Subject: Self-driving carrier for 3,000 kg loads

Hello,

We equip warehouses and assembly plants, and we want to add a low self-driving pallet carrier with a lifting top to our range. It should drive under a loaded stand, raise it, carry it off among people and set it down. We expect to sell 120 a year. The build cost should stay under €45,000.

It must carry 3,000 kg. The load's centre can lie 750 mm above the top and 150 mm to one side. The load has to stay safe when the machine stops at 1 m/s² in any direction. Our stands have their underside 410 mm above the floor and 1,400 mm clear between the legs. Please lift them at least 50 mm clear, with the full stroke done within 15 seconds.

Aisles are tight. The machine must travel sideways as well as forwards, turn on the spot within 2,800 mm, and reach 1 m/s laden. Floors are sealed concrete, with gradual dips of up to 10 mm. Unladen it may weigh 1,000 kg at most, which is what our service van's tail lift takes.

Our vehicles run on 48 V and charge over contactless 3 kW floor pads. On our routes we log an average draw of 550 W, and one charge should last eight hours.

Staff will climb on the machine to reach a load, so both ends must bear a 100 kg person. If the battery dies under a stand, they must be able to lower the load and tow the machine away without tools, using a portable supply.

It has to meet ISO 3691-4 for driverless trucks. Processes and suppliers are up to you.

Kind regards,
Product manager, warehouse systems

---

**What the loads come to**

I allow 800 kg for the machine, so 3,800 kg rolls: 37.3 kN. The moving top adds about 200 kg to the payload, so the lift raises 31.4 kN. A stop at 1 m/s² takes 3.8 kN at the floor. At 2% rolling resistance, steady travel takes 0.75 kN.

The stand fixes the height. I set the top at 370 mm lowered and 470 raised, a stroke of 100. That leaves 40 mm to drive under and lifts the stand 60 clear.

**Going sideways without steering motors**

| Layout | At 3,800 kg | Result |
|---|---|---|
| Two fixed drive wheels and casters | Turns on the spot, cannot travel sideways | Out |
| Four wheels with angled rollers | 9.3 kN a wheel, on one or two small rollers | Hard on sealed floors |
| Two swivelling wheel pairs, four casters | 2.9 kN a driven wheel, 6.5 kN a caster | Chosen |

Each pair hangs on a slewing ring and swivels 135° either way. Running its two wheels at different speeds turns it. At rated torque they give 2 × 70 N·m / 0.09 m × 0.204 m = 317 N·m, against about 2 × 0.5 × 2.9 kN × 15 mm = 44 N·m of tread scrub. This saves two steering drives, which helps the cost.

Each wheel has a 1 kW servo and a 24:1 hub gearbox: 3.18 × 24 × 0.92 = 70 N·m, with a peak of 140. Starting at 1 m/s² needs (3.8 + 0.75) kN × 0.09 m / 4 = 102 N·m. At 3,000 rpm the 180 mm wheels give 1.18 m/s. The hub bearings are rated at 8 kN.

**Keeping grip, empty and full**

Springs could press the driven wheels down. For grip under full load they would need about 11.5 kN, but the empty machine weighs only 7.8 kN, so they would lift it off its casters.

I use linked rocking plates instead. Each caster sits 115 mm outside its pivot and the wheel pair 260 mm inside it. The driven wheels then take about 31% of the load. A pair can move about 15 mm up or down against its casters, and it also rocks 4° so that both treads press alike.

In a lengthwise stop, (3,000 kg × 1.22 m + 800 kg × 0.25 m) × 1 m/s² / 1.62 m = 2.4 kN shifts from one end to the other. The lighter end keeps 16.2 kN, of which 5.0 is on its driven wheels. They must brake 1.9 kN, so the friction needed is 0.38.

Sideways, the frame stands on pivots 520 mm apart. With the load 150 mm off centre, its own weight leaves 29.4 kN × 0.110 m = 3.2 kN·m. A stop asks 3,000 N × 0.99 m = 3.0. The frame's weight adds about 550 kg × 9.81 × 0.26 m = 1.4. But the braking force at the floor also tips the rocking plates, which takes most of that margin off one caster. It also takes 1.9 kN × 233 / 375 = 1.2 kN off one wheel pair's 5.7, so that pair needs a friction of 0.42. In sideways travel the casters also trail by 45 mm. Of the 34.8 kN of load and frame, each pivot on the heavy side bears about 16, and its caster then draws another 16 × (260 / 330 − 260 / 375) = 1.5 kN off the pair. That calls for 1.9 / 3.0 = 0.63, more than the 0.5 I reckon with. A dip in the floor could lift the light caster, too. So pivots and casters must stand wider apart, the casters by more than in proportion, and the frame and the rear jacks must move out with them. How far has to be worked out; it costs weight and room between the stand's legs.

**Lifting 31 kN in a low body**

| Lift | At the limit | Result |
|---|---|---|
| Scissor, 800 mm arms, 100 mm high when down | 31.4 kN / tan 7.2° = 250 kN of push | Too heavy |
| Four jacks, four servos | Four motors, brakes and drives to keep in step | Costs more |
| Four worm jacks, one servo | Shafts keep them in step | Chosen |

One motor turn lifts 0.2 mm. With 4.8 N·m and 24% efficiency the lift gives 2π × 4.8 / 0.0002 × 0.24 = 36 kN. At 3,000 rpm it moves 10 mm/s. The jacks stand 365 mm in front of the plate's centre and 510 behind it, so with the load centred each front jack bears 31.4 × 510 / 875 / 2 = 9.2 kN. If its neighbour bore nothing, it would see 18.3 of its rated 25. The screws' lead angle of 4° holds the load without power.

Spindles should take thrust only. Each pushes through a spherical bearing and a sliding washer. Four 35 mm columns take the side loads, pinned to the plate so that its sag does not bind them.

The lift plate is 12 mm thick with ribs 60 mm deep. For a load spread over the 875 mm between jacks, M = 29.4 kN × 875 / 8 = 3.2 kN·m. The plate and its four long ribs have a section modulus of 55,000 mm³ beside the hatch, which gives 58 MPa. Local stress at the jack heads is estimated at 120 MPa, to be tested.

**What 120 a year pays for**

At this volume I avoid castings and press tools. Nearly everything large is cut flat, bent or welded.

| Pieces | Material | Process |
|---|---|---|
| Main deck 15 mm, bulkheads 10, floor 6 | S355 | Laser-cut, welded; lift seats then cut 3 deep in one set-up |
| Frame walls and towing eyes, 8 mm | S235 | Laser-cut; end walls bent |
| Lift plate and ribs | S355 | Laser-cut, welded; bosses faced together |
| Columns | C45 | Turned, induction-hardened, ground |
| Lift shafts | C45 | Bright bar, sawn, keyways milled |
| Covers 3 mm, end decks 5 mm | Aluminium 5052 | Laser-cut; covers bent or rolled |
| Skirts, 2 mm | DC01 | Laser-cut, bent |
| Wheel treads | Polyurethane | Poured onto steel rims, turned true |
| Button cups, switch well | PA12 | Powder-printed |

Welding distorts the deck, so jacks, gearboxes and guides get their common level only afterwards. Aluminium covers and two windows in the deck keep the mass down.

Motors, gearboxes, jacks, slewing rings, bearings, casters, battery, drives and sensors are bought.

**Seeing, stopping and rescue**

Two laser scanners in opposite corners look out through a slot from 113 to 182 mm above the floor. A switching edge runs round the base, and there are six stop buttons. All go to a safety controller.

An open well in the rear cover holds the isolator, a brake-release key and a rescue socket. A supply plugged in there runs the lift down. The controller then turns both wheel pairs lengthwise, as they would drag if left crosswise, and after that the key frees the brakes.

A towing eye is welded to each end wall, where a hook reaches it through the scanner slot. Its top lies 30 mm below the scanners' plane, and their full tilt of 2° takes 17 of that. Rolling takes 900 kg × 9.81 × 2% = 0.18 kN, and the idling gearboxes drag a little more. Even a jerk of 1.8 kN, borne by a strip of wall no wider than the eye, gives 1.8 kN × 52 mm / 640 mm³ = 146 MPa.

**Cables**

Wheel cables pass through a slip ring in each slewing ring, with a loop below for the rocking. Cables between the two ends run behind the side panels, in trunking for most of the way. The hatch switch's lead hangs in a drag chain.

**Putting it together and keeping it running**

Weld and machine the frame, then fit the rocking plates. Wheel modules and casters go in from below. Power parts, lift train, guides and battery follow from above, then brackets, sensors and trays. The lift plate goes on next, and the covers last.

In service, with the end deck off and its cables unplugged, a wheel module drops out after eight screws. A caster comes off after four nuts. The battery lifts out through the hatch.

**Check against the brief**

The model below still lacks the wider stance and the weaker brakes, and can't be released without them; the battery waits for answers from its maker and the buyer.

| Target | Result | Verdict |
|---|---|---|
| 3,000 kg | Lift 36 kN for 31.4; casters 6.5 of 15.7 kN with the load centred, but 16 × 260 / 330 + 1.9 × 233 / 330 = 13.9 plus the rocking plates' weight in a sideways stop with it offset | Lift met; casters to be worked out with the wider stance, also for an offset load on a twisted floor, then tested |
| Offset load in a 1 m/s² stop | The frame stays down, but sideways one caster is nearly unloaded and one wheel pair can skid | Not yet safe; dips and grip to be tested with the wider stance |
| Stand 410 high, 1,400 between legs | 370 high, 1,219 wide over the bumper | Met as drawn; width to be checked with the wider stance |
| 50 mm clear, within 15 s | 60 mm, 10 s | Met |
| Sideways travel; turn in 2,800 mm | About 2,480 mm | Met |
| 1 m/s | 1.18 m/s | Met |
| 10 mm dips | 15 mm of movement | Met at the driven wheels; a caster's dip lowers its pivot 7 mm, which the stiff frame can't follow, so caster loads there must be worked out too |
| 1,000 kg | 800 allowed; the parts may add up to 900, and the wider stance adds more | Not shown; parts to be added up before release, then to be weighed |
| 48 V, 8 h at 550 W | 4.8 kWh / 550 W = 8.7 h | Met when new, if it can be drained fully |
| Contactless 3 kW charging | 3 kW receiver in the floor plate, 30 mm above the ground | To be tested with the pads |
| Person on the ends | About 4 mm of sag estimated | To be tested |
| Rescue without tools | Socket, key and towing eyes in reach; the rescue supply turns the wheel pairs lengthwise, and the eyes bear ten times the 0.18 kN of rolling | Lowering and towing to be tested, also whether the freed wheel pairs keep straight |
| ISO 3691-4 | Functions provided, but stability and brakes are open | To be assessed once both are changed |
| €45,000 | One lift motor, no steering motors, no large tools | Not costed; needs suppliers' prices before release |

These weak spots remain:
- The frame is stiff, so a twisted floor can put it on one diagonal. A caster then bears 13 of its 15.7 kN. I have not combined that with an offset load.
- If power fails, the spring brakes alone stop the machine at 4 × 96 N·m / 0.09 m / 3,800 kg = 1.1 m/s², and rolling resistance adds to that. This is harder than the planned stop. Sideways, with the load 150 mm off centre, one caster can then lift, so this has to be tested. The motors need weaker spring brakes, worked out for part loads too, which they stop harder; this lengthens the stop, and the scanners' fields must cover it.
- A battery that has lost more than 8% of its capacity needs a top-up during the shift. Any reserve that it must keep comes off the same 8%, so I have to ask its maker for the usable share. Does the buyer accept such a top-up? Eight hours at 80% capacity would take 4.4 kWh / 0.8 / 48 V = 115 Ah instead of 100, plus any reserve. Whether that battery fits has to be checked, as the code cameras' mast and the hatch's edge leave under 5 mm beside this one.

design.py (build123d, millimetres) builds the pieces and their assembly, and ends with product, the parts list, where each made piece names the folder of its shop programs. Its other words: bodies: what moves as one, the first standing still; joins: how the copies of a body hold; joints: a tree, each at 0 in the pose drawn; stops: copies that meet at the end of a range; loops: pins that close a linkage; couples: gears, screws, belts and cables; rolls: how it runs on the floor; cables: drawn only; order: each copy with the way it comes from, and how far; show: about six seconds of the product at work; along: threaded on before the wire is fixed; carries: the load of its use; yearly: how many are made in a year; spec: the ratings, loads, sizes and flows of such a product; drives: what moves each axis; tools: tool points with their payload. Part 1 of 6:

FILE: design.py
"""Omnidirectional pallet carrier for 3,000 kg with a lift plate. x across, y along, z up; the plate stands fully raised."""

import math
from functools import cache

from build123d import *


# ---- Body
BODY_X, BODY_Y, BODY_R = 600, 1100, 70  # half width, half length, corner radius
BAND_Z, COVER_TOP, COVER_T, COVER_BEND = 182, 361, 3, 4
BEVEL, BEVEL_ANGLE = 32, 30
CREASE_Z = COVER_TOP - BEVEL * math.tan(math.radians(BEVEL_ANGLE))
SEAM_Y, SEAM = 680, 0.5  # where end covers and side panels meet; each stands back by SEAM
RIM_T, RIM_W, RIM_BAR, LID_INSET, LID_R, LID_T = 20, 55, 24, 37, 40, 5
RIM_Z = COVER_TOP - RIM_T
RIM_POST_X, RIM_POST_Y, RIM_POST, RIM_SPAN = 335, 700, 16, 64  # an end deck bears a person: two posts carry its rim's bar, which is wider between them
LID_SCREWS = [(s * x, y) for s in (-1, 1) for x, y in ((123, 693), (554, 700), (554, 953), (453, 1054), (198, 1054))]
PANEL_SCREW_Y, PANEL_SCREW_Z = (-628, -292, 292, 628), (197, 318)
END_SCREW_X, LEG_SCREW_Y, SIGHT_D, SIGHT_Z = 318, 743, 22, 217
LIGHT_L, LIGHT_H, LIGHT_R, LIGHT_BAR = 490, 21, 8, (510, 28, 12)
CAMERA_W, CAMERA_H, CAMERA_D, CAMERA_Z, CAMERA_HOLES = 90, 23, 25, 224, 45
SERVICE_W, SERVICE_H, SERVICE_Z, SERVICE_SCREWS = 224, 81, 290, (87, 34)  # a screwed lid at the front; at the rear the opening leads to the switches
KEY_X, KEY_Z, KEY_D, KEY_SINK = 422, 285, 40, 14
SIDE_STOP_Z, SIDE_STOP_D, CORNER_STOP_Z, CORNER_STOP_D, STOP_SINK = 304, 58, 311, 50, 21
BUTTON_HOLE, CUP_WALL = 22.3, 3  # IEC 60947-5-1 panel hole
LENS_Z, LENS_H, LENS_ANGLE = 256, 25, 33
VENT_Z, VENT_H, VENT_ANGLE = 209, 24, 69

# ---- Skirt and bumper
SKIRT_X, SKIRT_Y, SKIRT_R, SKIRT_T, SKIRT_BEND = 580, 1080, 80, 2, 2
SKIRT_TOP, SKIRT_Z, SKIRT_FOOT, SKIRT_NOTCH = 113, 68, 18, (20, 10)
PLUG_D, PLUG_Z, PLUG_SIDE_Y, PLUG_LEG_Y, PLUG_END_X = 18, 92, (-628, -210, 210, 628), 732, 35
SHELF_PLUG, SHELF_SEAM = (480, 990), 0.3
RAIL_T, RAIL_W, RAIL_R, RAIL_GRIP, RAIL_SCREW, RAIL_END_X = 6, 22, 80, 4, 12, (-355, 0, 355)
BUMPER_W, BUMPER_H = 11, 12
CLEAT_W, CLEAT_L, CLEAT_T = 50, 44, 4

# ---- Frame: only its red wall and the towing eyes show, in the scanner slot
CORE_X, CORE_Y, CORE_CUT, WALL_T, WALL_BEND = 528, 1028, 122, 8, 10
FLOOR_Z, FLOOR_T, DECK_Z, DECK_T, DECK_LIP = 30, 6, 190, 15, 10
FLOOR_TOP, DECK_TOP = FLOOR_Z + FLOOR_T, DECK_Z + DECK_T
TOW_X, TOW_Z, TOW_EYE = 70, 134, (60, 48, 24)  # eye: width, reach, hole; beside the junction box's screw, and 30 below the scan plane
BAY_X, BAY_Y0, BAY_Y1, BULKHEAD_T = 325, -415, 215, 10
BULKHEAD_Y = (BAY_Y0 - BULKHEAD_T, BAY_Y1, 430)
WELL_D, JUNCTION_Y, JUNCTION_Z, LEAD_Y, LEAD_Z, LEAD_D, DECK_LEAD_D = 530, 875, 127, 705, 70, 14, 16
LEAD_HOLES = [(-507, JUNCTION_Y), (507, JUNCTION_Y), (60, 1008)]  # in the deck, for the bumper's leads
CLEAN_UP, SEAT_R, SEAT_MARGIN, SEAT_WAY = 3, 12, 5, 40  # every seat of the lift is cut this deep after welding, those of one weldment in one set-up
SEAT_Z = DECK_TOP - CLEAN_UP
DECK_WINDOWS, DECK_WINDOW_Y = [(-300, -180), (-40, 300)], (250, 405)  # between two bulkheads, to save weight
CASTER_X, CASTER_Y, CASTER_HOLES, CASTER_D, CASTER_H, CASTER_TRAIL = 375, 850, (40, 52.5), 150, 188, 45
BRACKET_T, BRACKET_W, BRACKET_WEB, BRACKET_FEET = 4, 12, 22, (-19, -1)
TRUNKING, TRUNKING_X, TRUNKING_Y, TRUNKING_Z = (30, 60), 561, (258, 785), 228  # it carries the cables through the cover brackets
DUCT, DUCT_X, DUCT_Y, DUCT_WALL, DUCT_R = (40, 25), (320, 515), 114, 1.5, 2  # from the bay to the trunking, under the lift's shafts
CAMERA_FEET = [(-25, -6), (25, -6)]
SCANNER_OUT, SCANNER_Z, SCANNER_FEET, SCANNER_HOLES, AERIAL_OUT = 89, 248, [(-12, -22), (-12, 22)], 24, 44
LEVEL_PCD, LEVEL_GAP = 60, 3  # three set screws tilt a scanner by up to 2 degrees, and its two screws draw it against them

# ---- Drive modules
MODULE_Y, SWIVEL, ROCK = 720, 135, 4
WHEEL_D, WHEEL_W, TREAD_T, WHEEL_X = 180, 60, 8, 174  # WHEEL_X: the wheel's inner face
AXLE_Z = WHEEL_D / 2
HUB_D, HUB_FLANGE, HUB_STEP, HUB_PCD, HUB_RATIO = 116, 146, 12, 132, 24
NECK_D, NECK_X, SHOULDER_D, SHOULDER_PCD = 110, 154, 144, 126
CHEEK_X, CHEEK_T, CHEEK_W, CHEEK_H, CHEEK_SCREW, CHEEK_CLIP = 146, 16, 132, 148, 46, (24, 14)
MOTOR, MOTOR_L, MOTOR_PCD, MOTOR_SPIGOT, MOTOR_SHAFT = 80, 150, 90, 70, 19  # 80 mm servo flange
AXLE_PLATE_T, ROCK_ARM, CHEEK_DOWEL = 12, 80, 62
PIN_D, PIN_FLANGE, PIN_PCD, ROCKER_BUSH = 25, 60, 44, (32, 39, 3.5, 15)  # bush: outside, flange, flange height, length
LEG_T, LEG_W, LEG_SCREW, LEG_DOWEL, LEG_SINK = 25, 84, 28, 13, (20, 5)  # two M12 10.9 keep a leg shut to 470 N m; peak traction asks 310
DIAMOND_D, DIAMOND_H, DIAMOND_LAND, DIAMOND_WAIST = 5.98, 13, 1.5, 4.6  # a dowel places each leg and a diamond pin clocks it, so their holes' distance may be 0.04 off
DIAMOND_SEAT, DIAMOND_SHANK = 4, (4.02, 8)  # H7 and r6; the head is shut in between the turntable and the floor of the leg's hole
LEG_Y = CHEEK_W / 2 + AXLE_PLATE_T + ROCKER_BUSH[2] + 0.2  # the fork leg's inner face
TABLE_Z, TABLE_T, TABLE_TEETH, PINION_TEETH, GEAR_MODULE, BACKLASH = 190, 12, 120, 20, 2, 0.1
SLEW_BORE, SLEW_MID, SLEW_D, SLEW_H, SLEW_PCDS, SPIGOT_H, RECESS = 80, 124, 165, 22, (100, 148), 3, 2  # a spigot and a recess centre the two rings
SLEW_GAP, SLEW_SEAT, SLEW_RELIEF = 1, SLEW_MID - 4, SLEW_MID + 4  # the rings are flush: a raised seat frees the outer one, and a relief the inner
TABLE_TOP = TABLE_Z + TABLE_T
SLEW_Z = TABLE_TOP + SLEW_GAP
CARRIER_Z, CARRIER_T = SLEW_Z + SLEW_H - RECESS, 20
CARRIER_TOP = CARRIER_Z + CARRIER_T
ENCODER_R, ENCODER_PILOT, ENCODER_PCD = GEAR_MODULE * (TABLE_TEETH + PINION_TEETH) / 2, 36, 48  # 58 mm clamping flange
SLIP_D, SLIP_WAY, SLIP_NOSE, SLIP_PCD, SLIP_FLANGE, SLIP_Z, SLIP_TOP, SLIP_LUG = 66, 70, 56, 68, (78, 8), 160, 320, (8, 39)  # lug: width, reach
PEG_R, PEG_D, PEG_H, STOP_H, PEG_THREAD, PEG_STUD = 100, 20, 18, 10, 10, 11  # both wheels at rated torque press it with 3.2 kN
STOP_ANGLE = SWIVEL + 2 * math.degrees(math.asin(PEG_D / 2 / PEG_R))
PLAY, LEAD_IN = 0.05, 0.6  # off the shaft in a running fit; the chamfer of each seat
EDGE_BREAK = 0.3  # on the cut edges that a hand meets; left undrawn
PIN_PLAY = 0.1  # pressed bushes close in
RIM_GROOVES, RIM_GROOVE = (14, 46), (4, 2)  # they lock the tread sideways, and the knurl between them locks it round

# ---- Bogies
# At each end a carrier, with the module and one caster, and a lever, with the other caster, rock on the deck; a roller links them.
PIVOT_X, PIVOT_Y, PIVOT_Z = 260, 225, CARRIER_Z + CARRIER_T / 2
NOSE_Y, NOSE_W, TRUNNION_D, TRUNNION_GRIP, TRUNNION_NECK = PIVOT_Y - 12, 104, 36, 50, (30, 4)
GE_BORE, GE_BALL, GE_D, GE_INNER, GE_OUTER = 25, 31, 42, 20, 16  # ISO 12240-1, GE 25
GE_JOURNAL, GE_SEAT = GE_BORE + 0.02, GE_D - 0.02  # m6 and M7; the shoulders of trunnion and block shut each bearing in
BLOCK_T, BLOCK_W, BLOCK_R, BLOCK_SCREW, BLOCK_EYE = 25, 116, 32, 44, 36
PAD_T, PAD_W, PAD_IN, PAD_OUT, PAD_GAP = 20, 150, 121, 60, 7  # in and out from the caster's axis
RISER_IN, RISER_OUT, RISER_HEAD, RISER_PRONG = 25, 35, 50, 26  # in and out from the pivots' axis: clear of the wheels, and of the deck at full tilt
RISER_TAIL_Y, RISER_SHOULDER_Y, RISER_HEAD_Y, RISER_PRONG_Y = -140, (40, 66), 155, 195
LINK_Y, LINK_RISE, LINK_GAP, LINK_W, SLOT_T, ROLLER_T, LINK_SLOT = -125, 28, 2, 92, 20, 25, (54, 40.3)  # the roller stays off the slot's ends
ROLLER_D, ROLLER_W, ROLLER_STUD, ROLLER_L, ROLLER_NUT = 40, 20, 18, 36.5, (27, 9)  # ISO 7063, KR 40
LINK_Z = CARRIER_TOP + LINK_RISE
REST_X, CATCH_X, REST_Y, REST_H, CATCH_D, CATCH_L, CATCH_HEAD = PIVOT_X + 115, PIVOT_X + 163, -80, 13, 16, 45, (24, 11)  # a stop pin under each arm, a shoulder screw over it
TILT = 2.25  # between those stops the module moves 15 up and down against its casters

# ---- Lift plate
STROKE, PLATE_X, PLATE_Y, PLATE_Z, PLATE_T = 100, 528, 680, 450, 12
PLATE_TOP, OVERRUN = PLATE_Z + PLATE_T, 2  # the hard stops lie OVERRUN beyond each end of the stroke
APRON_T, APRON_BEND, APRON_Z, APRON_SEAM, APRON_STUD, APRON_GAP = 2, 2, 360, 425, 16, 4  # the covers stand APRON_GAP off the moving apron
MAT_X, MAT_Y, MAT_T, MAT_GAP = 492, 645, 8, 6
HATCH_X, HATCH_Y, HATCH_T, HATCH_R, HATCH_TAIL, HATCH_LAP = 230, 318, 4, 25, 19, 18
HATCH_RIB_X, HATCH_RIB_T, HATCH_RIB_H, HATCH_RIB_L = 92, 8, 35, 590  # they carry a pallet's middle runner
HINGE_X, HINGE_Y, HINGE_Z, HINGE_LEAF, HINGE_SCREWS = 150, -343, PLATE_TOP + 4, 2.5, (15, 13)
LUG_X, LUG_L, LUG_T, LUG_DROP, LUG_R = -190, 60, 12, 12, 10
STAY_L, STAY_STROKE, STAY_RISE, STAY_STUD = 285, 100, 11, 12.5  # gas spring 8/18 with M6 ball studs
STAY_ENDS = [Vector(LUG_X, HINGE_Y + arm, z - LUG_DROP) for arm, z in ((60, PLATE_Z), (254, PLATE_TOP))]  # on the plate, on the hatch
PULL_Y, PULL_W, PULL_L, PULL_SCREW, PULL_LIP = 236, 100, 44, 56, 14
HATCH_SWITCH, WINDOW_D, WINDOW_T = (223, 260), 60, 2
FUNNEL_DISC, FUNNEL_MOUTH, FUNNEL_FOOT, FUNNEL_EYE, FUNNEL_DEEP, FUNNEL_T = 280, 155, 70, 44, 42, 1.5
FUNNEL_SCREWS = [(0, -124), (-120, 49), (120, 49)]
EYE_Y, EYE_D, LABEL, TAG, SLOT = 532, 70, (0, 412, 156, 90), (194, -446, 76, 44), (390, -550, 14, 36)
JACK_X, JACK_Y, HEAD_D, HEAD_PCD, HEAD_T, HEAD_SINK = 415, (-365, 510), 110, 84, 32, (12.5, 6.5)
MAT_PLUG_D, MAT_PLUG_Y, TAG_PLATE = 35, -105, (40, 2)  # a plug lies before each jack head
RIB_T, RIB_H, RIB_X, RIB_L = 10, 60, (315, 495), 1300
# The hatch switch's lead hangs in a drag chain, from a long rib to a bulkhead
CHAIN_D, CHAIN_R, CHAIN_OUT, CHAIN_END, CHAIN_SCREWS = 12, 38, 10, (18, 24, 18), [(-14, 0), (14, 0)]
CHAIN_X, CHAIN_Y, CHAIN_Z = RIB_X[0] - RIB_T / 2 - CHAIN_OUT, BAY_Y1 - CHAIN_OUT, (PLATE_Z - 42, 168)

# ---- Jack heads
# A spindle takes thrust alone: the plate lies on it by a spherical bearing, which swivels, and a PTFE washer, on which it floats sideways.
THRUST_BORE, THRUST_BACK, THRUST_EYE, THRUST_D, THRUST_H, THRUST_RINGS, THRUST_BALL = 20, 50, 33.5, 55, 20, (14.3, 13), (30, -12.5)  # ISO 12240-3, GE 20 AW
SLIDE_BORE, SLIDE_D, SLIDE_T, HEAD_FLOAT, HEAD_LIFT = 32, 54, 1.5, 1.5, 0.5  # a retainer lets the plate lift off by HEAD_LIFT
POCKET_D, POCKET_H, BOSS_EYE = THRUST_D + 2 * HEAD_FLOAT, THRUST_H + SLIDE_T + HEAD_LIFT, 24
RETAINER_D, RETAINER_EYE, RETAINER_T = 100, 36, 8
BOSS_Z = PLATE_Z - HEAD_T
THRUST_Z = BOSS_Z + HEAD_LIFT
END_THREAD, END_TAP, END_WASHER, END_GRIP = 10, 27, (30, 10.5, 2.5), 0.2  # ISO 7093; a journal is END_GRIP shorter than its ring, so that the washer clamps it

# ---- Lift drive
SHAFT_Z, SHAFT_D, KEY_W, KEY_L, KEY_DEEP = SEAT_Z + 45, 20, 6, 20, 3.5  # DIN 6885 A keys
WORM_OFFSET, WORM_END, WORM_RATIO, JACK_LEAD, JACK_H, JACK_FOOT = 45, 85, 6, 6, 90, 14
JACK_BASE, JACK_HOLES, JACK_TUBE, JACK_WAY = (-89, 50, 75), [(x, y) for y in (-63, 63) for x in (-78, 38)], 40, 58
BEVEL_END, BEVEL_HOLES, BEVEL_BOX, SHAFT_GAP, COUPLING_L, COUPLING_D = 80, 35, 90, 4, 64, 48
LINE_X, CROSS_Y, DRIVE_X = JACK_X - WORM_OFFSET, JACK_Y[1] - WORM_END - SHAFT_GAP - BEVEL_END, -110
LONG_SHAFT = CROSS_Y - BEVEL_END - JACK_Y[0] - WORM_END - 2 * SHAFT_GAP
CROSS_SHAFTS = [LINE_X + s * DRIVE_X - 2 * BEVEL_END - 2 * SHAFT_GAP for s in (1, -1)]
MOUNT_T, MOUNT_W, MOUNT_Z, MOUNT_HOLES = 15, 144, (105, 315), [(x, z) for z in (125, 165) for x in (-55, 55)]
REDUCER_PILOT, REDUCER_PCD, REDUCER_L, REDUCER_RATIO = 80, 100, 100, 5
LIFT_MOTOR, LIFT_MOTOR_L, LIFT_MOTOR_PCD, LIFT_SPIGOT, LIFT_SHAFT = 130, 210, 145, 110, 22  # 130 mm servo flange

# ---- Guides
# Each column runs in two bushes and is pinned to the plate by a GE 25, so the plate's sag doesn't bind it.
# A stop at 1 m/s2 with 3,000 kg raised moves the plate 0.25; a spindle follows 0.23 of it within the play of its nut, and so takes under 100 N.
GUIDE_X, GUIDE_Y, COLUMN_D, COLUMN_PLAY, GUIDE_BUSH = 440, 180, 35, 0.04, (39, 47, 2, 26)  # f7; bush: outside, flange, flange height, length
GUIDE_D, GUIDE_PILOT, GUIDE_FLANGE, GUIDE_FOOT, GUIDE_PCD, GUIDE_Z = 54, 50, 86, 10, 70, 170
COLUMN_HEAD_D, COLUMN_HEAD_H, COLUMN_HEAD_PCD, COLUMN_HEAD_BORE, COLUMN_PAD_T, COLUMN_PAD_BORE = 76, 20, 60, 38, 12, 36  # the column's head, and its pad under the plate
COLUMN_HEAD_Z = PLATE_Z - COLUMN_PAD_T - COLUMN_HEAD_H
GUIDE_TOP = COLUMN_HEAD_Z - STROKE - OVERRUN - GUIDE_BUSH[2]
DISC_D, DISC_T, DRIVER_HOLE = 44, 12, 20
DISC_Z = GUIDE_Z - GUIDE_BUSH[2] - OVERRUN - DISC_T
SENSOR_POST, SENSOR_FEET, SENSOR_REACH = 39, [(-12, 20), (12, 20)], 15  # the post's distance from its column

# ---- Electrics
TRAY_Z, TRAY_T, TRAY_SPACERS = 220, 6, [(s * x, y) for s in (-1, 1) for x, y in ((470, 740), (345, 955), (150, 965))]
TRAY_TOP = TRAY_Z + TRAY_T
DRIVE_AT, WING_AT, STRIP_AT = [(365, 810), (450, 810)], (-408, 810), [(-150, 975), (150, 975)]
BOARD_AT, BOARD_W, BOARD_L, BOARD_T, BOARD_HOLES, BOARD_POST = (0, 950), 130, 80, 1.6, (60, 35), 10
BOARD_PLUGS = [(x, y) for y in (-30, 30) for x in (-36, 0, 36)]  # J1 to J6
BATTERY_AT, BATTERY, BATTERY_HOLES, BATTERY_EAR = (120, -42), (175, 460, 275), (60, 242), 4  # it passes through the hatch
RECEIVER_AT, RECEIVER, RECEIVER_HOLES = (-170, 60), 230, 123
MAST_Y, MAST_W, MAST_T, MAST_FEET, CODE_CAMERA, CODE_CAMERA_Z = 22, 60, 5, [(-18, 50), (18, 50)], 44, (74, 272)
SWITCH_Y, SWITCH_W, SWITCH_H, SWITCH_FEET, SWITCH_X = 11, 210, 70, [(-90, -6), (90, -6)], 55  # the switch panel is the back of an open well in the rear cover
ISOLATOR, ISOLATOR_KNOB, ISOLATOR_SCREWS = (60, 60, 40), 36, [(-23, -23), (23, 23)]
EAR, EAR_T = 12, 3
# Cased units: width, length, height, sockets on top; an ear at each end takes one M4 screw.
UNITS = {"Wheel drive": (76, 150, 45, 5), "Navigation computer": (150, 150, 55, 5), "Safety controller": (150, 150, 48, 5),
         "Ethernet switch": (70, 140, 35, 5), "Radio": (70, 140, 28, 2), "Converter": (70, 140, 50, 3), "Safety relay": (70, 140, 42, 3),
         "Lift drive": (100, 150, 65, 5), "Contactor": (56, 56, 70, 3), "Main fuse": (40, 100, 34, 4), "Precharge unit": (40, 60, 30, 2),
         "Distribution block": (60, 130, 40, 5), "Brake resistor": (50, 160, 30, 1), "Inertial sensor": (40, 50, 22, 1)}
FLOOR_UNITS = {"Lift drive": [(-268, -190)], "Contactor": [(-108, -165), (-108, -255)], "Main fuse": [(-30, -235)],
               "Precharge unit": [(-20, -120)], "Distribution block": [(-175, -205)]}
DECK_UNITS = {"Brake resistor": [(-450, 0)], "Inertial sensor": [(450, 0)]}

# ---- Fasteners
CLEAR = {3: 3.4, 4: 4.5, 5: 5.5, 6: 6.6, 8: 9, 10: 11, 12: 13.5}  # ISO 273
FLOAT = {4: 5.5, 5: 6.5, 6: 7.5, 10: 12.5}  # where a piece is set before its screws are tightened
PITCH = {3: 0.5, 4: 0.7, 5: 0.8, 6: 1, 8: 1.25, 10: 1.5, 12: 1.75, 16: 2}
CAP_HEAD = {3: 5.5, 4: 7, 5: 8.5, 6: 10, 8: 13, 10: 16, 12: 18}  # ISO 4762
BUTTON_HEAD = {4: (7.6, 2.2), 8: (14, 4.4)}  # ISO 7380
SUNK_HEAD = 2.24  # ISO 10642, times d
HEX_HEAD = {16: (24, 10)}  # ISO 4017
NUT = {4: (7, 3.2), 12: (18, 10.8), 16: (24, 14.8)}  # ISO 4032

UP, DOWN = (Align.CENTER, Align.CENTER, Align.MIN), (Align.CENTER, Align.CENTER, Align.MAX)
SIDES, AXIS = (-1, 1), [(0, 0)]


def both(x, y):
    """Four places, symmetric about both axes."""
    return [(i * x, j * y) for j in SIDES for i in SIDES]


def polar(r, angle):
    return r * math.cos(math.radians(angle)), r * math.sin(math.radians(angle))


def ring(pcd, count, start=0):
    return [polar(pcd / 2, start + i * 360 / count) for i in range(count)]


def around(centres, spots):
    """The pattern of spots, repeated at each centre."""
    return [(cx + x, cy + y) for cx, cy in centres for x, y in spots]


def carried(places, spots):
    """The pattern of spots in the plan, repeated at each place and turned with it."""
    return [tuple((place * Pos(*spot)).position)[:2] for place in places for spot in spots]


def level(z):
    return Plane.XY.offset(z)


def holes(plane, spots, d, depth):
    """Holes from the plane into the piece that is being built."""
    with Locations(plane), Locations(*spots):
        Cylinder(d / 2, depth, align=DOWN, mode=Mode.SUBTRACT)


def sunk_holes(plane, spots, size, depth):
    """Clearance holes, countersunk for ISO 10642."""
    holes(plane, spots, CLEAR[size], depth)
    with Locations(plane), Locations(*spots):
        Cone(size / 2, SUNK_HEAD * size / 2, (SUNK_HEAD - 1) * size / 2, align=DOWN, mode=Mode.SUBTRACT)


def seats(plane, spots, d, depth):
    """Reamed or bored holes with a lead-in."""
    holes(plane, spots, d, depth)
    with Locations(plane), Locations(*spots):
        Cone(d / 2, d / 2 + LEAD_IN, LEAD_IN, align=DOWN, mode=Mode.SUBTRACT)


def counterbores(plane, spots, d, depth, head, sink):
    holes(plane, spots, d, depth)
    holes(plane, spots, head, sink)


def blind_threads(plane, spots, size, depth):
    """Tapped holes, drilled three pitches deeper."""
    holes(plane, spots, size, depth)
    holes(plane, spots, round(size - PITCH[size], 1), depth + 3 * PITCH[size])


def barrel(d, z0, z1, mode=Mode.ADD, plane=Plane.XY):
    """A cylinder on the plane's axis, from z0 to z1."""
    with Locations(plane.offset(z0)):
        Cylinder(d / 2, z1 - z0, align=UP, mode=mode)


def block(x0, x1, y0, y1, z0, z1, mode=Mode.ADD):
    with Locations(((x0 + x1) / 2, (y0 + y1) / 2, (z0 + z1) / 2)):
        Box(abs(x1 - x0), abs(y1 - y0), abs(z1 - z0), mode=mode)


def rims(builder, *circles):
    """The circular edges about z that have these (diameter, height)."""
    return [e for e in builder.edges().filter_by(GeomType.CIRCLE) for d, z in circles
            if abs(2 * e.radius - d) < 0.005 and (e.arc_center - Vector(0, 0, z)).length < 0.005]


def outline(*corners):
    """A polygon; a corner (x, y, r) is rounded."""
    with BuildSketch() as sketch:
        Polygon(*[c[:2] for c in corners], align=None)
        for x, y, r in (c for c in corners if len(c) == 3):
            fillet(sketch.vertices().sort_by_distance((x, y, 0))[0], r)
    face = sketch.face()
    return face if face.normal_at().Z > 0 else -face


def folded(path, t, r):
    """The section of a bent sheet: the path is one face, the thickness lies to its left, r is the inside radius."""
    points = [Vector(p) for p in path]
    ways = [(b - a).normalized() for a, b in zip(points, points[1:])]
    near, far = [], []
    for p, a, b in zip(points, ways[:1] + ways, ways + ways[-1:]):
        q, turn = p + Vector(-a.Y - b.Y, a.X + b.X) * (t / (1 + a.dot(b))), a.cross(b).Z
        radii = [(r + t,), (r,)] if turn > 0.01 else [(r,), (r + t,)] if turn < -0.01 else [(), ()]
        near.append((p.X, p.Y, *radii[0]))
        far.append((q.X, q.Y, *radii[1]))
    return outline(*near, *far[::-1])


def sweep_x(section, x0, x1, mode=Mode.ADD):
    """Extrudes a (y, z) section from x0 to x1."""
    extrude(Plane.YZ.offset(x0) * section, x1 - x0, dir=(1, 0, 0), mode=mode)


def sweep_y(section, y0, y1, mode=Mode.ADD):
    """Extrudes an (x, z) section from y0 to y1."""
    extrude(Plane.XZ.offset(-y0) * section, y1 - y0, dir=(0, 1, 0), mode=mode)


def sweep_z(section, z0, z1, mode=Mode.ADD):
    extrude(level(z0) * section, z1 - z0, dir=(0, 0, 1), mode=mode)


def flipped(path, side):
    """The path on the given side of x = 0, with the thickness still on the same face."""
    return [(side * p[0], *p[1:]) for p in path][::side]


def mirrored(half):
    """A path or outline, completed by its mirror image in x = 0."""
    return half + flipped(half, -1)


def gear(teeth, start):
    """An involute spur gear, 20 degrees, with a tooth at the angle start."""
    pitch = GEAR_MODULE * teeth / 2
    base, root, tip = pitch * math.cos(math.radians(20)), pitch - 1.25 * GEAR_MODULE, pitch + GEAR_MODULE

    def involute(r):
        return math.degrees(math.sqrt(max(r * r / base / base - 1, 0)) - math.acos(min(base / r, 1)))

    def half(r):
        return 90 / teeth - math.degrees(BACKLASH / 2 / pitch) + involute(pitch) - involute(r)

    edges, low = [], max(root, base)
    for a in (start + i * 360 / teeth for i in range(teeth)):
        for s in SIDES:
            edges.append(Edge.make_three_point_arc(*[polar(r, a + s * half(r)) for r in (low, pitch, tip)]))
            if root < base:
                edges.append(Edge.make_line(polar(root, a + s * half(root)), polar(low, a + s * half(low))))
        edges.append(Edge.make_line(polar(tip, a - half(tip)), polar(tip, a + half(tip))))
        edges.append(Edge.make_line(polar(root, a + half(root)), polar(root, a + 360 / teeth - half(root))))
    return Face(Wire(edges))


def facing(point, way, x_dir=None):
    """A plane at the point whose z looks the given way; on an upright face its y is up."""
    return Plane(point, x_dir or ((-way[1], way[0], 0) if not way[2] else (1, 0, 0)), way)


# ---- Places that several pieces share. The two ends are alike, turned half round; so are the two sides.
ENDS = [Rot(0, 0, 180), Rot(0, 0, 0)]  # front (-y) and rear; as sides: left (-x) and right
END_FACE = facing((0, BODY_Y, 0), (0, 1, 0))
SIDE_FACES = {s: facing((s * BODY_X, 0, 0), (s, 0, 0)) for s in SIDES}
CORNER_FACES = {s: facing((s * (BODY_X - BODY_R), BODY_Y - BODY_R, 0), (s, 1, 0)).offset(BODY_R) for s in SIDES}
CORE_CORNERS = {s: Pos(s * (CORE_X - CORE_CUT / 2), CORE_Y - CORE_CUT / 2) * Rot(0, 0, 90 - s * 45) for s in SIDES}
SIDE_BRACKETS = [end * Pos(CORE_X, y) for end in ENDS for y in PANEL_SCREW_Y]
END_BRACKETS = [end * place for end in ENDS for s in SIDES
                for place in (Pos(s * CORE_X, LEG_SCREW_Y) * Rot(0, 0, 90 - 90 * s), Pos(s * END_SCREW_X, CORE_Y) * Rot(0, 0, 90))]
WINDOWS = [end * place for place in (Pos(0, CORE_Y), Pos(CORE_X, 0) * Rot(0, 0, -90)) for end in ENDS]  # y outward
MODULES = [end * Pos(0, MODULE_Y) for end in ENDS]
PADS = [end * Pos(s * CASTER_X, CASTER_Y) * ENDS[s > 0] for end in ENDS for s in SIDES]  # x outward; the carrier's, then the lever's
BLOCK_SCREWS = carried(MODULES, around(both(PIVOT_X, PIVOT_Y + BLOCK_T / 2), [(s * BLOCK_SCREW, 0) for s in SIDES]))
RESTS, CATCHES = (carried(MODULES, [(s * x, REST_Y) for s in SIDES]) for x in (REST_X, CATCH_X))
GUIDE_AT, RIM_POSTS = both(GUIDE_X, GUIDE_Y), both(RIM_POST_X, RIM_POST_Y)
GUIDE_SCREWS, COLUMN_SCREWS = (around(GUIDE_AT, ring(pcd, 4, 45)) for pcd in (GUIDE_PCD, COLUMN_HEAD_PCD))
JACK_AT = [(s * JACK_X, y) for s in SIDES for y in JACK_Y]
JACKS = [Pos(x, y) * ENDS[x > 0] for x, y in JACK_AT]
MAT_PLUGS = around(JACK_AT, [(0, MAT_PLUG_Y)])
BEVELS = [Pos(-LINE_X, CROSS_Y), Pos(LINE_X, CROSS_Y) * Rot(0, 0, 180), Pos(DRIVE_X, CROSS_Y) * Rot(0, 0, -90)]
SENSOR_POSTS = [Pos(s * GUIDE_X, SENSOR_POST - GUIDE_Y) for s in SIDES]
END_STUDS = [(x, PLATE_Y - APRON_STUD) for x in (-400, 0, 400)] + [(s * (PLATE_X - APRON_STUD), 470) for s in SIDES]
SIDE_STUDS = [(PLATE_X - APRON_STUD, y) for y in (-370, 0, 370)]
END_RAIL_SCREWS = [(x, SKIRT_Y + RAIL_SCREW) for x in RAIL_END_X] + [(s * (SKIRT_X + RAIL_SCREW), PLUG_LEG_Y) for s in SIDES]
SIDE_RAIL_SCREWS = [(SKIRT_X + RAIL_SCREW, y) for y in PLUG_SIDE_Y]


def ears(name):
    return [(0, s * (UNITS[name][1] + EAR) / 2) for s in SIDES]


def unit_holes(table):
    return [spot for name, places in table.items() for spot in around(places, ears(name))]


# ---- Covers
def light_outline(gap):
    x, top = LIGHT_L / 2 + gap, BAND_Z + LIGHT_H + gap
    return outline(*mirrored([(x, BAND_Z), (x, top, LIGHT_R + gap)]))


def face_cutouts(face):
    """The notch for a light strip and the window for a depth camera."""
    extrude(face * light_outline(0.3), -COVER_T, mode=Mode.SUBTRACT)
    with Locations(face), Locations((0, CAMERA_Z)):
        add(camera_window(), mode=Mode.SUBTRACT)


@cache
def camera_window():
    with BuildPart() as window:
        with BuildSketch():
            SlotOverall(CAMERA_W + 1, CAMERA_H + 1)
        extrude(amount=-COVER_T)
    return window.part


def corner_arc(face, r0, r1, z, height, angle, mode):
    """A band round a corner's axis, between two radii."""
    centre = face.offset(-BODY_R).origin
    radial = face.z_dir.rotate(Axis.Z, -angle / 2)
    start = Plane(centre, radial, radial.cross(Vector(0, 0, 1)))
    band = outline((r0, z - height / 2), (r1, z - height / 2), (r1, z + height / 2), (r0, z + height / 2))
    revolve(start * band, Axis(centre, (0, 0, 1)), angle, mode=mode)


def make_end_cover():
    with BuildPart() as cover:
        path = mirrored([(BODY_X, SEAM_Y + SEAM), (BODY_X, BODY_Y)])
        sweep_z(folded(path, COVER_T, BODY_R - COVER_T), BAND_Z, RIM_Z)
        face_cutouts(END_FACE)
        with BuildSketch(END_FACE):
            with Locations((0, SERVICE_Z)):
                RectangleRounded(SERVICE_W + 1, SERVICE_H + 1, 4.5)
        extrude(amount=-COVER_T, mode=Mode.SUBTRACT)
        holes(END_FACE, [(-KEY_X, KEY_Z)], KEY_D, COVER_T)
        holes(END_FACE, [(s * END_SCREW_X, z) for s in SIDES for z in PANEL_SCREW_Z], FLOAT[4], COVER_T)
        for s in SIDES:
            holes(SIDE_FACES[s], [(s * LEG_SCREW_Y, z) for z in PANEL_SCREW_Z], FLOAT[4], COVER_T)
            holes(SIDE_FACES[s], [(s * LEG_SCREW_Y, SIGHT_Z)], SIGHT_D, COVER_T)
            # The button's hole is cut in the flat, so its sides point to the corner's axis.
            spread = math.tan(math.asin(CORNER_STOP_D / 2 / BODY_R))
            for depth in (15, -1):
                with BuildSketch(CORNER_FACES[s].offset(-depth)), Locations((0, CORNER_STOP_Z)):
                    Ellipse((BODY_R - depth) * spread, CORNER_STOP_D / 2)
            loft(ruled=True, mode=Mode.SUBTRACT)
        for z, height, angle in ((LENS_Z, LENS_H, LENS_ANGLE), (VENT_Z, VENT_H, VENT_ANGLE)):
            corner_arc(CORNER_FACES[-1], BODY_R - 2 * COVER_T, BODY_R + 1, z, height, angle, Mode.SUBTRACT)
    return cover.part


def cover_plan(inset, r, y0):
    return outline(*mirrored([(BODY_X - inset, y0), (BODY_X - inset, BODY_Y - inset, r)]))


def apron_way(gap, height):
    """Keeps a rim or a deck clear of the lift's apron."""
    block(-PLATE_X - gap, PLATE_X + gap, 0, PLATE_Y + gap, 0, height, Mode.SUBTRACT)


def make_end_rim():
    y0 = SEAM_Y + SEAM
    with BuildPart() as rim:
        sweep_z(cover_plan(0, BODY_R, y0), 0, RIM_T)
        top = rim.edges().group_by(Axis.Z)[-1].filter_by(lambda e: e.center().Y > y0 + 1)
        chamfer(top, BEVEL, COVER_TOP - CREASE_Z, reference=rim.faces().sort_by(Axis.Z)[-1])
        sweep_z(cover_plan(LID_INSET, LID_R, y0), RIM_T - LID_T, RIM_T, Mode.SUBTRACT)
        window = [(RIM_POST_X - 5, y0 + RIM_SPAN, 25), (RIM_POST_X + 65, y0 + RIM_BAR, 25), (BODY_X - RIM_W, y0 + RIM_BAR, 25), (BODY_X - RIM_W, BODY_Y - RIM_W, 25)]
        sweep_z(outline(*mirrored(window)), 0, RIM_T, Mode.SUBTRACT)
        apron_way(APRON_GAP + 1, RIM_T)
        blind_threads(level(RIM_T - LID_T), LID_SCREWS, 3, 9)
    return rim.part


def make_end_deck():
    with BuildPart() as deck:
        sweep_z(cover_plan(LID_INSET + SEAM, LID_R - SEAM, SEAM_Y + SEAM), 0, LID_T)
        apron_way(APRON_GAP, LID_T)
        sunk_holes(level(LID_T), LID_SCREWS, 3, LID_T)
    return deck.part


def make_side_panel():
    face = SIDE_FACES[1]
    with BuildPart() as panel:
        path = [(BODY_X, BAND_Z), (BODY_X, CREASE_Z), (BODY_X - BEVEL, COVER_TOP), (PLATE_X + APRON_GAP, COVER_TOP)]
        sweep_y(folded(path, COVER_T, COVER_BEND), SEAM - SEAM_Y, SEAM_Y - SEAM)
        face_cutouts(face)
        holes(face, [(y, z) for y in PANEL_SCREW_Y for z in PANEL_SCREW_Z], CLEAR[8], COVER_T)
        holes(face, [(0, SIDE_STOP_Z)], SIDE_STOP_D, COVER_T)
    return panel.part


def make_service_lid():
    with BuildPart() as lid:
        with BuildSketch():
            RectangleRounded(SERVICE_W, SERVICE_H, 4)
        extrude(amount=COVER_T)
        sunk_holes(level(COVER_T), both(*SERVICE_SCREWS), 3, COVER_T)
    return lid.part


def make_service_strap():
    with BuildPart() as strap:
        Box(20, SERVICE_H + 16, COVER_T, align=UP)
        holes(level(COVER_T), [(0, s * SERVICE_SCREWS[1]) for s in SIDES], 3, COVER_T)
    return strap.part


def make_switch_well():
    deep = BODY_Y - CORE_Y - SWITCH_Y - 1
    with BuildPart() as well:  # a hand reaches isolator, brake release and rescue socket through it, without a tool
        with BuildSketch(level(-COVER_T)):
            RectangleRounded(SERVICE_W + 16, SERVICE_H + 16, 8)
        extrude(amount=-CUP_WALL)
        for wall, r, mode in ((0, 4, Mode.ADD), (CUP_WALL, 2, Mode.SUBTRACT)):
            for z, width, height in ((0, SERVICE_W, SERVICE_H), (-deep, SWITCH_W, SWITCH_H)):
                with BuildSketch(level(z)):
                    RectangleRounded(width - 2 * wall, height - 2 * wall, r)
            loft(ruled=True, mode=mode)
    return well.part


def make_light_lens():
    with BuildPart() as lens:
        sweep_z(light_outline(0), 0, COVER_T)
    return lens.part


def cup_hollow(d, sink):
    barrel(d, -sink, 0, Mode.SUBTRACT)
    barrel(BUTTON_HOLE, -sink - CUP_WALL, 0, Mode.SUBTRACT)


def flat_cup(d, sink):
    """Sinks a button into a flat cover."""
    with BuildPart() as cup:
        barrel(d + 2 * CUP_WALL, -sink - CUP_WALL, -COVER_T)
        with BuildSketch(level(-COVER_T)):
            SlotOverall(d + 40, d + 2 * CUP_WALL + 2)
        extrude(amount=-CUP_WALL)
        cup_hollow(d, sink)
    return cup.part


def make_side_cup():
    return flat_cup(SIDE_STOP_D, STOP_SINK)


def make_start_cup():
    return flat_cup(KEY_D, KEY_SINK)


def make_corner_cup():
    inside = BODY_R - COVER_T
    with BuildPart() as cup:
        with BuildSketch():
            SlotOverall(CORNER_STOP_D + 30, CORNER_STOP_D + 2 * CUP_WALL + 2)
        extrude(amount=-STOP_SINK - CUP_WALL)
        with Locations((0, 0, -BODY_R)):
            Cylinder(inside - CUP_WALL, 2 * BODY_R, rotation=(90, 0, 0), mode=Mode.SUBTRACT)
        barrel(CORNER_STOP_D + 2 * CUP_WALL, -STOP_SINK - CUP_WALL, 0)
        with Locations((0, 0, -BODY_R)):
            Cylinder(inside, 2 * BODY_R, rotation=(90, 0, 0), mode=Mode.INTERSECT)
        cup_hollow(CORNER_STOP_D, STOP_SINK)
    return cup.part


def make_corner_lens():
    face, inside = facing((0, 0, 0), (0, 1, 0)), BODY_R - COVER_T
    with BuildPart() as lens:
        corner_arc(face, inside, BODY_R, 0, LENS_H - 0.6, LENS_ANGLE + 4, Mode.ADD)
        half = inside * math.sin(math.radians(LENS_ANGLE / 2)) - 0.3
        block(-half, half, -BODY_R, BODY_R, -LENS_H, LENS_H, Mode.INTERSECT)
        corner_arc(face, inside - 2, inside, 0, LENS_H + 10, LENS_ANGLE + 12, Mode.ADD)
        block(-16, 16, -COVER_T - 7, -COVER_T - 1.5, -LENS_H / 2, LENS_H / 2)  # flat for the lamp
    return lens.part


def duct_section(width, height, r):
    return outline(*mirrored([(width / 2, 0, r), (width / 2, height, r)]))


def cover_bracket(hole):
    """x runs outward from the frame's wall. The trunking lies in the web's window."""
    out, t = BODY_X - COVER_T - CORE_X, BRACKET_T
    back, low, top = BRACKET_WEB + t, BAND_Z + 6 - DECK_TOP, PANEL_SCREW_Z[1] + 12 - DECK_TOP
    with BuildPart() as bracket:
        web = outline((-28, 2 * t), (out - 2 * t, 2 * t), (out - 2 * t, top), (30, top), (8, 95), (8, 40, 6), (-28, 40))
        sweep_y(web, BRACKET_WEB, back)
        sweep_y(Pos(TRUNKING_X - CORE_X, TRUNKING_Z - DECK_TOP) * duct_section(TRUNKING[0] + 1, TRUNKING[1] + 1, DUCT_R), BRACKET_WEB, back, Mode.SUBTRACT)
        sweep_x(folded([(-BRACKET_W, 0), (back, 0), (back, 3 * t)], t, t), -28, 8)
        sweep_z(folded([(out, -BRACKET_W), (out, back), (out - 2.5 * t, back)], t, t), 2 * t, top)
        block(out - t, out, -BRACKET_W, BRACKET_W, low, 2 * t)
        holes(level(t), [(x, 0) for x in BRACKET_FEET], FLOAT[6], t)
        holes(facing((out, 0, -DECK_TOP), (1, 0, 0)), [(0, z) for z in PANEL_SCREW_Z], hole, t)
    return bracket.part


def make_side_bracket():
    return cover_bracket(CLEAR[8])  # with two weld nuts


def make_end_bracket():
    return cover_bracket(4)  # tapped


# ---- Skirt and bumper
def skirt_section(shelf, wall):
    """Shelf, wall and foot."""
    foot = SKIRT_Z + SKIRT_T
    return folded([(wall + SKIRT_FOOT, foot), (wall, foot), (wall, SKIRT_TOP), (shelf, SKIRT_TOP)], SKIRT_T, SKIRT_BEND)


def skirt_notch(x, y):
    """Half of the notch at a seam, where the bumper's leads go in."""
    block(x - math.copysign(5, x), x + math.copysign(SKIRT_FOOT, x), y - SKIRT_NOTCH[0], y + SKIRT_NOTCH[0], SKIRT_Z, SKIRT_Z + SKIRT_NOTCH[1], Mode.SUBTRACT)


def make_side_skirt():
    with BuildPart() as skirt:
        sweep_y(skirt_section(CORE_X + 1, SKIRT_X), SEAM - SEAM_Y, SEAM_Y - SEAM)
        for s in SIDES:
            skirt_notch(SKIRT_X, s * SEAM_Y)
        holes(facing((SKIRT_X, 0, 0), (1, 0, 0)), [(y, PLUG_Z) for y in PLUG_SIDE_Y], PLUG_D, SKIRT_T)
        holes(level(SKIRT_Z + SKIRT_T), SIDE_RAIL_SCREWS, FLOAT[5], SKIRT_T)
    return skirt.part


SHELF_SEAMS = [((CORE_X - CORE_CUT, CORE_Y + 2), (CORE_X - CORE_CUT, SKIRT_Y - 5)), ((CORE_X + 2, CORE_Y - CORE_CUT), (SKIRT_X - 5, CORE_Y - CORE_CUT))]


def make_end_skirt():
    y0, fold, relief = SEAM_Y + SEAM, SKIRT_T + SKIRT_BEND, 2
    cx, cy = SKIRT_X - SKIRT_R, SKIRT_Y - SKIRT_R
    with BuildPart() as skirt:
        with BuildSketch(level(SKIRT_TOP)):
            add(outline(*mirrored([(SKIRT_X - fold, y0), (SKIRT_X - fold, SKIRT_Y - fold, SKIRT_R)])))
            with Locations((cx, cy)):
                Circle(SKIRT_R, arc_size=90, align=None)
            with Locations(Pos(-cx, cy) * Rot(0, 0, 90)):
                Circle(SKIRT_R, arc_size=90, align=None)
            add(outline(*mirrored([(CORE_X + 1, y0), (CORE_X + 1, CORE_Y - CORE_CUT + 1), (CORE_X - CORE_CUT + 1, CORE_Y + 1)])), mode=Mode.SUBTRACT)
        extrude(amount=-SKIRT_T)
        sweep_x(skirt_section(SKIRT_Y - 2 * fold, SKIRT_Y), relief - cx, cx - relief)
        for s in SIDES:
            leg = skirt_section(SKIRT_X - 2 * fold, SKIRT_X)
            sweep_y(leg if s > 0 else leg.mirror(Plane.YZ), y0, cy - relief)
            skirt_notch(s * SKIRT_X, SEAM_Y)
            holes(facing((s * SKIRT_X, 0, 0), (s, 0, 0)), [(s * PLUG_LEG_Y, PLUG_Z)], PLUG_D, SKIRT_T)
        holes(facing((0, SKIRT_Y, 0), (0, 1, 0)), [(s * PLUG_END_X, PLUG_Z) for s in SIDES], PLUG_D, SKIRT_T)
        holes(level(SKIRT_TOP), [SHELF_PLUG], PLUG_D, SKIRT_T)
        for (x0, y0), (x1, y1) in SHELF_SEAMS:  # the seams round the shelf under the scanner are engraved
            block(x0, x1 + SHELF_SEAM, y0, y1 + SHELF_SEAM, SKIRT_TOP - SHELF_SEAM, SKIRT_TOP, Mode.SUBTRACT)
        holes(level(SKIRT_Z + SKIRT_T), END_RAIL_SCREWS, FLOAT[5], SKIRT_T)
    return skirt.part


def make_skirt_corner():
    with BuildPart() as corner:  # welded in under the shelf, so its top edge is square
        path = [(SKIRT_R, -1.5), (SKIRT_R, SKIRT_R), (-1.5, SKIRT_R)]
        sweep_z(folded(path, SKIRT_T, SKIRT_R - SKIRT_T), 0, SKIRT_TOP - SKIRT_T - SKIRT_Z)
    return corner.part


def make_skirt_cleat():
    top = SKIRT_TOP - SKIRT_T - PLUG_Z
    with BuildPart() as cleat:  # its screw is reached through the skirt's plug
        sweep_x(folded([(top, CLEAT_L), (top, 0), (-12, 0)][::-1], CLEAT_T, CLEAT_T), -CLEAT_W / 2, CLEAT_W / 2)
        holes(level(CLEAT_T), [(0, 0)], FLOAT[6], CLEAT_T)
    return cleat.part


RAIL_X, RAIL_Y = SKIRT_X + SKIRT_FOOT + RAIL_GRIP, SKIRT_Y + SKIRT_FOOT + RAIL_GRIP


def make_side_rail():
    with BuildPart() as rail:
        block(RAIL_X - RAIL_W, RAIL_X, SEAM - SEAM_Y, SEAM_Y - SEAM, 0, RAIL_T)
        holes(level(RAIL_T), SIDE_RAIL_SCREWS, 5, RAIL_T)
    return rail.part


def make_end_rail():
    with BuildPart() as rail:
        sweep_z(folded(mirrored([(RAIL_X, SEAM_Y + SEAM), (RAIL_X, RAIL_Y)]), RAIL_W, RAIL_R - RAIL_W), 0, RAIL_T)
        holes(level(RAIL_T), END_RAIL_SCREWS, 5, RAIL_T)
    return rail.part


def bumper_section():
    """A switching edge whose groove grips the rail; x = 0 is the rail's edge."""
    nose, h, t = BUMPER_W - RAIL_GRIP + 0.5, BUMPER_H / 2, RAIL_T / 2
    lip = 0.5 - RAIL_GRIP
    return outline((lip, -h), (nose, -h, 5), (nose, h, 5), (lip, h), (lip, t), (0, t), (0, -t), (lip, -t))


def make_side_bumper():
    with BuildPart() as bumper:
        sweep_y(Pos(RAIL_X, 0) * bumper_section(), SEAM - SEAM_Y, SEAM_Y - SEAM)
    return bumper.part

def make_end_bumper():
    with BuildPart() as bumper:
        with BuildLine() as path:
            FilletPolyline(*mirrored([(RAIL_X, SEAM_Y + SEAM), (RAIL_X, RAIL_Y)]), radius=RAIL_R)
        sweep(Plane.XZ.offset(-SEAM_Y - SEAM) * Pos(RAIL_X, 0) * bumper_section(), path.wire())
    return bumper.part


# ---- Lift plate
HINGE_FIXED = [(s * HINGE_X + i * HINGE_SCREWS[0], HINGE_Y - HINGE_SCREWS[1]) for s in SIDES for i in SIDES]
HINGE_MOVING = [(x, HINGE_Y + HINGE_SCREWS[1]) for x, _ in HINGE_FIXED]
PULL_SCREWS = [(s * PULL_SCREW, PULL_Y) for s in SIDES]


def make_lift_plate():
    edge, top = APRON_T + APRON_BEND + 1, level(PLATE_T)
    with BuildPart() as plate:
        with BuildSketch():
            RectangleRounded(2 * (PLATE_X - edge), 2 * (PLATE_Y - edge), 4)
            RectangleRounded(2 * (HATCH_X - HATCH_LAP), 2 * (HATCH_Y - HATCH_LAP), HATCH_R, mode=Mode.SUBTRACT)
            with Locations(SLOT[:2]):
                SlotOverall(SLOT[3], SLOT[2], rotation=90, mode=Mode.SUBTRACT)
        extrude(amount=PLATE_T)
        counterbores(top, around(JACK_AT, ring(HEAD_PCD, 8, 22.5)) + COLUMN_SCREWS, FLOAT[6], PLATE_T, *HEAD_SINK)  # each column's head finds its own place
        holes(top, [HATCH_SWITCH], 12, PLATE_T)  # M12 x 1
        holes(top, JACK_AT, 12, PLATE_T)  # M12 for a top module
        holes(top, GUIDE_AT, DRIVER_HOLE, PLATE_T)
        holes(top, [(0, s * EYE_Y) for s in SIDES], 20, PLATE_T)  # M20 for DIN 580 lifting eyes
        holes(top, carried(ENDS, END_STUDS + SIDE_STUDS), CLEAR[4], PLATE_T)
        holes(top, HINGE_FIXED, 3, PLATE_T)
    return plate.part


def make_long_rib():
    with BuildPart() as rib:
        sweep_z(outline(*mirrored([(RIB_L / 2, 0), (RIB_L / 2, 20), (RIB_L / 2 - 100, RIB_H)])), 0, RIB_T)
        holes(level(RIB_T), around([(CHAIN_Y, PLATE_Z - CHAIN_Z[0])], CHAIN_SCREWS), 4, RIB_T)
    return rib.part


def make_cross_rib():
    with BuildPart() as rib:
        x = RIB_X[0] - RIB_T / 2
        sweep_z(outline(*mirrored([(x - 12, 0), (x, 12), (x, RIB_H)])), 0, RIB_T)
    return rib.part


def make_jack_rib():
    with BuildPart() as rib:  # carries a cross rib on from the long rib to the jack's boss
        x = JACK_X - HEAD_D / 2 - RIB_X[0] - RIB_T / 2
        sweep_z(outline((0, 8), (8, 0), (x - 8, 0), (x, 8), (x, HEAD_T - 2), (0, RIB_H)), 0, RIB_T)
    return rib.part


def jack_boss(stock):
    """z = 0 lies against the plate. Face and pocket keep their stock until it is welded on."""
    with BuildPart() as boss:
        barrel(HEAD_D, 0, HEAD_T + stock)
        barrel(BOSS_EYE, 0, HEAD_T, Mode.SUBTRACT)
        seats(level(HEAD_T + stock), AXIS, POCKET_D - 2 * stock, POCKET_H)
        holes(level(HEAD_T + stock), ring(HEAD_PCD, 8, 22.5), CLEAR[6], HEAD_T + stock)
    return boss.part


def make_jack_boss():
    return jack_boss(0)


def make_head_retainer():
    with BuildPart() as retainer:
        barrel(RETAINER_D, 0, RETAINER_T)
        barrel(RETAINER_EYE, 0, RETAINER_T, Mode.SUBTRACT)
        holes(level(RETAINER_T), ring(HEAD_PCD, 8, 22.5), 6, RETAINER_T)
    return retainer.part


def make_column_pad():
    with BuildPart() as pad:  # z = 0 lies against the plate
        barrel(COLUMN_HEAD_D, 0, COLUMN_PAD_T)
        barrel(COLUMN_PAD_BORE, 0, COLUMN_PAD_T, Mode.SUBTRACT)
        holes(level(COLUMN_PAD_T), ring(COLUMN_HEAD_PCD, 4, 45), FLOAT[6], COLUMN_PAD_T)
    return pad.part


def apron_section(edge, inner):
    top = PLATE_TOP + APRON_T
    return folded([(edge, APRON_Z), (edge, top), (inner, top)], APRON_T, APRON_BEND)


def make_side_apron():
    with BuildPart() as apron:
        sweep_y(apron_section(PLATE_X, MAT_X + SEAM), SEAM - APRON_SEAM, APRON_SEAM - SEAM)
        holes(level(PLATE_TOP + APRON_T), SIDE_STUDS, 4, APRON_T)
    return apron.part


def make_end_apron():
    fold = APRON_T + APRON_BEND
    x, y = PLATE_X - fold - 1, PLATE_Y - fold - 1
    with BuildPart() as apron:
        sweep_x(apron_section(PLATE_Y, MAT_Y + SEAM), -x, x)
        block(-PLATE_X, PLATE_X, PLATE_Y - APRON_T, PLATE_Y, APRON_Z, PLATE_TOP - fold)  # closes the corners
        leg = apron_section(PLATE_X, MAT_X + SEAM)
        for s in SIDES:
            sweep_y(leg if s > 0 else leg.mirror(Plane.YZ), APRON_SEAM + SEAM, y)
            block(s * (PLATE_X - APRON_T), s * PLATE_X, y, PLATE_Y - APRON_T - SEAM, APRON_Z, PLATE_TOP - fold)
        holes(level(PLATE_TOP + APRON_T), END_STUDS, 4, APRON_T)
    return apron.part


def mat(side, jack_y, hatch_y):
    """The mat on the given side of the middle, with its cut-outs."""
    with BuildPart() as part:
        with BuildSketch():
            half = [(HATCH_X + 10, hatch_y, 12 if side < 0 else HATCH_R), (HATCH_X + 10, MAT_GAP), (MAT_X, MAT_GAP), (MAT_X, MAT_Y)]
            add(outline(*[(x, side * y, *r) for x, y, *r in mirrored(half)]))
            with Locations(*[(s * JACK_X, jack_y) for s in SIDES]):
                Circle(HEAD_D / 2 + 1, mode=Mode.SUBTRACT)
            with Locations(*[(s * JACK_X, jack_y + MAT_PLUG_Y) for s in SIDES]):
                Circle(MAT_PLUG_D / 2 + SEAM, mode=Mode.SUBTRACT)
            with Locations((0, side * EYE_Y)):
                Circle(EYE_D / 2, mode=Mode.SUBTRACT)
            for x, y, w, h in (LABEL, TAG):
                with Locations((-side * x, side * abs(y))):
                    RectangleRounded(w, h, 3, mode=Mode.SUBTRACT)
            if side < 0:
                with Locations(SLOT[:2]):
                    SlotOverall(SLOT[3], SLOT[2], rotation=90, mode=Mode.SUBTRACT)
        extrude(amount=MAT_T, dir=(0, 0, 1))
    return part.part


def make_front_mat():
    return mat(-1, JACK_Y[0], 22 - HINGE_Y)


def make_rear_mat():
    return mat(1, JACK_Y[1], HATCH_Y + 10)


def make_mat_plug():
    with BuildPart() as plug:
        barrel(MAT_PLUG_D, 0, MAT_T)
    return plug.part


def make_tag_plate():
    with BuildPart() as plate:  # its print is left off
        with BuildSketch():
            RectangleRounded(TAG_PLATE[0], TAG_PLATE[0], 2)
        extrude(amount=TAG_PLATE[1])
    return plate.part
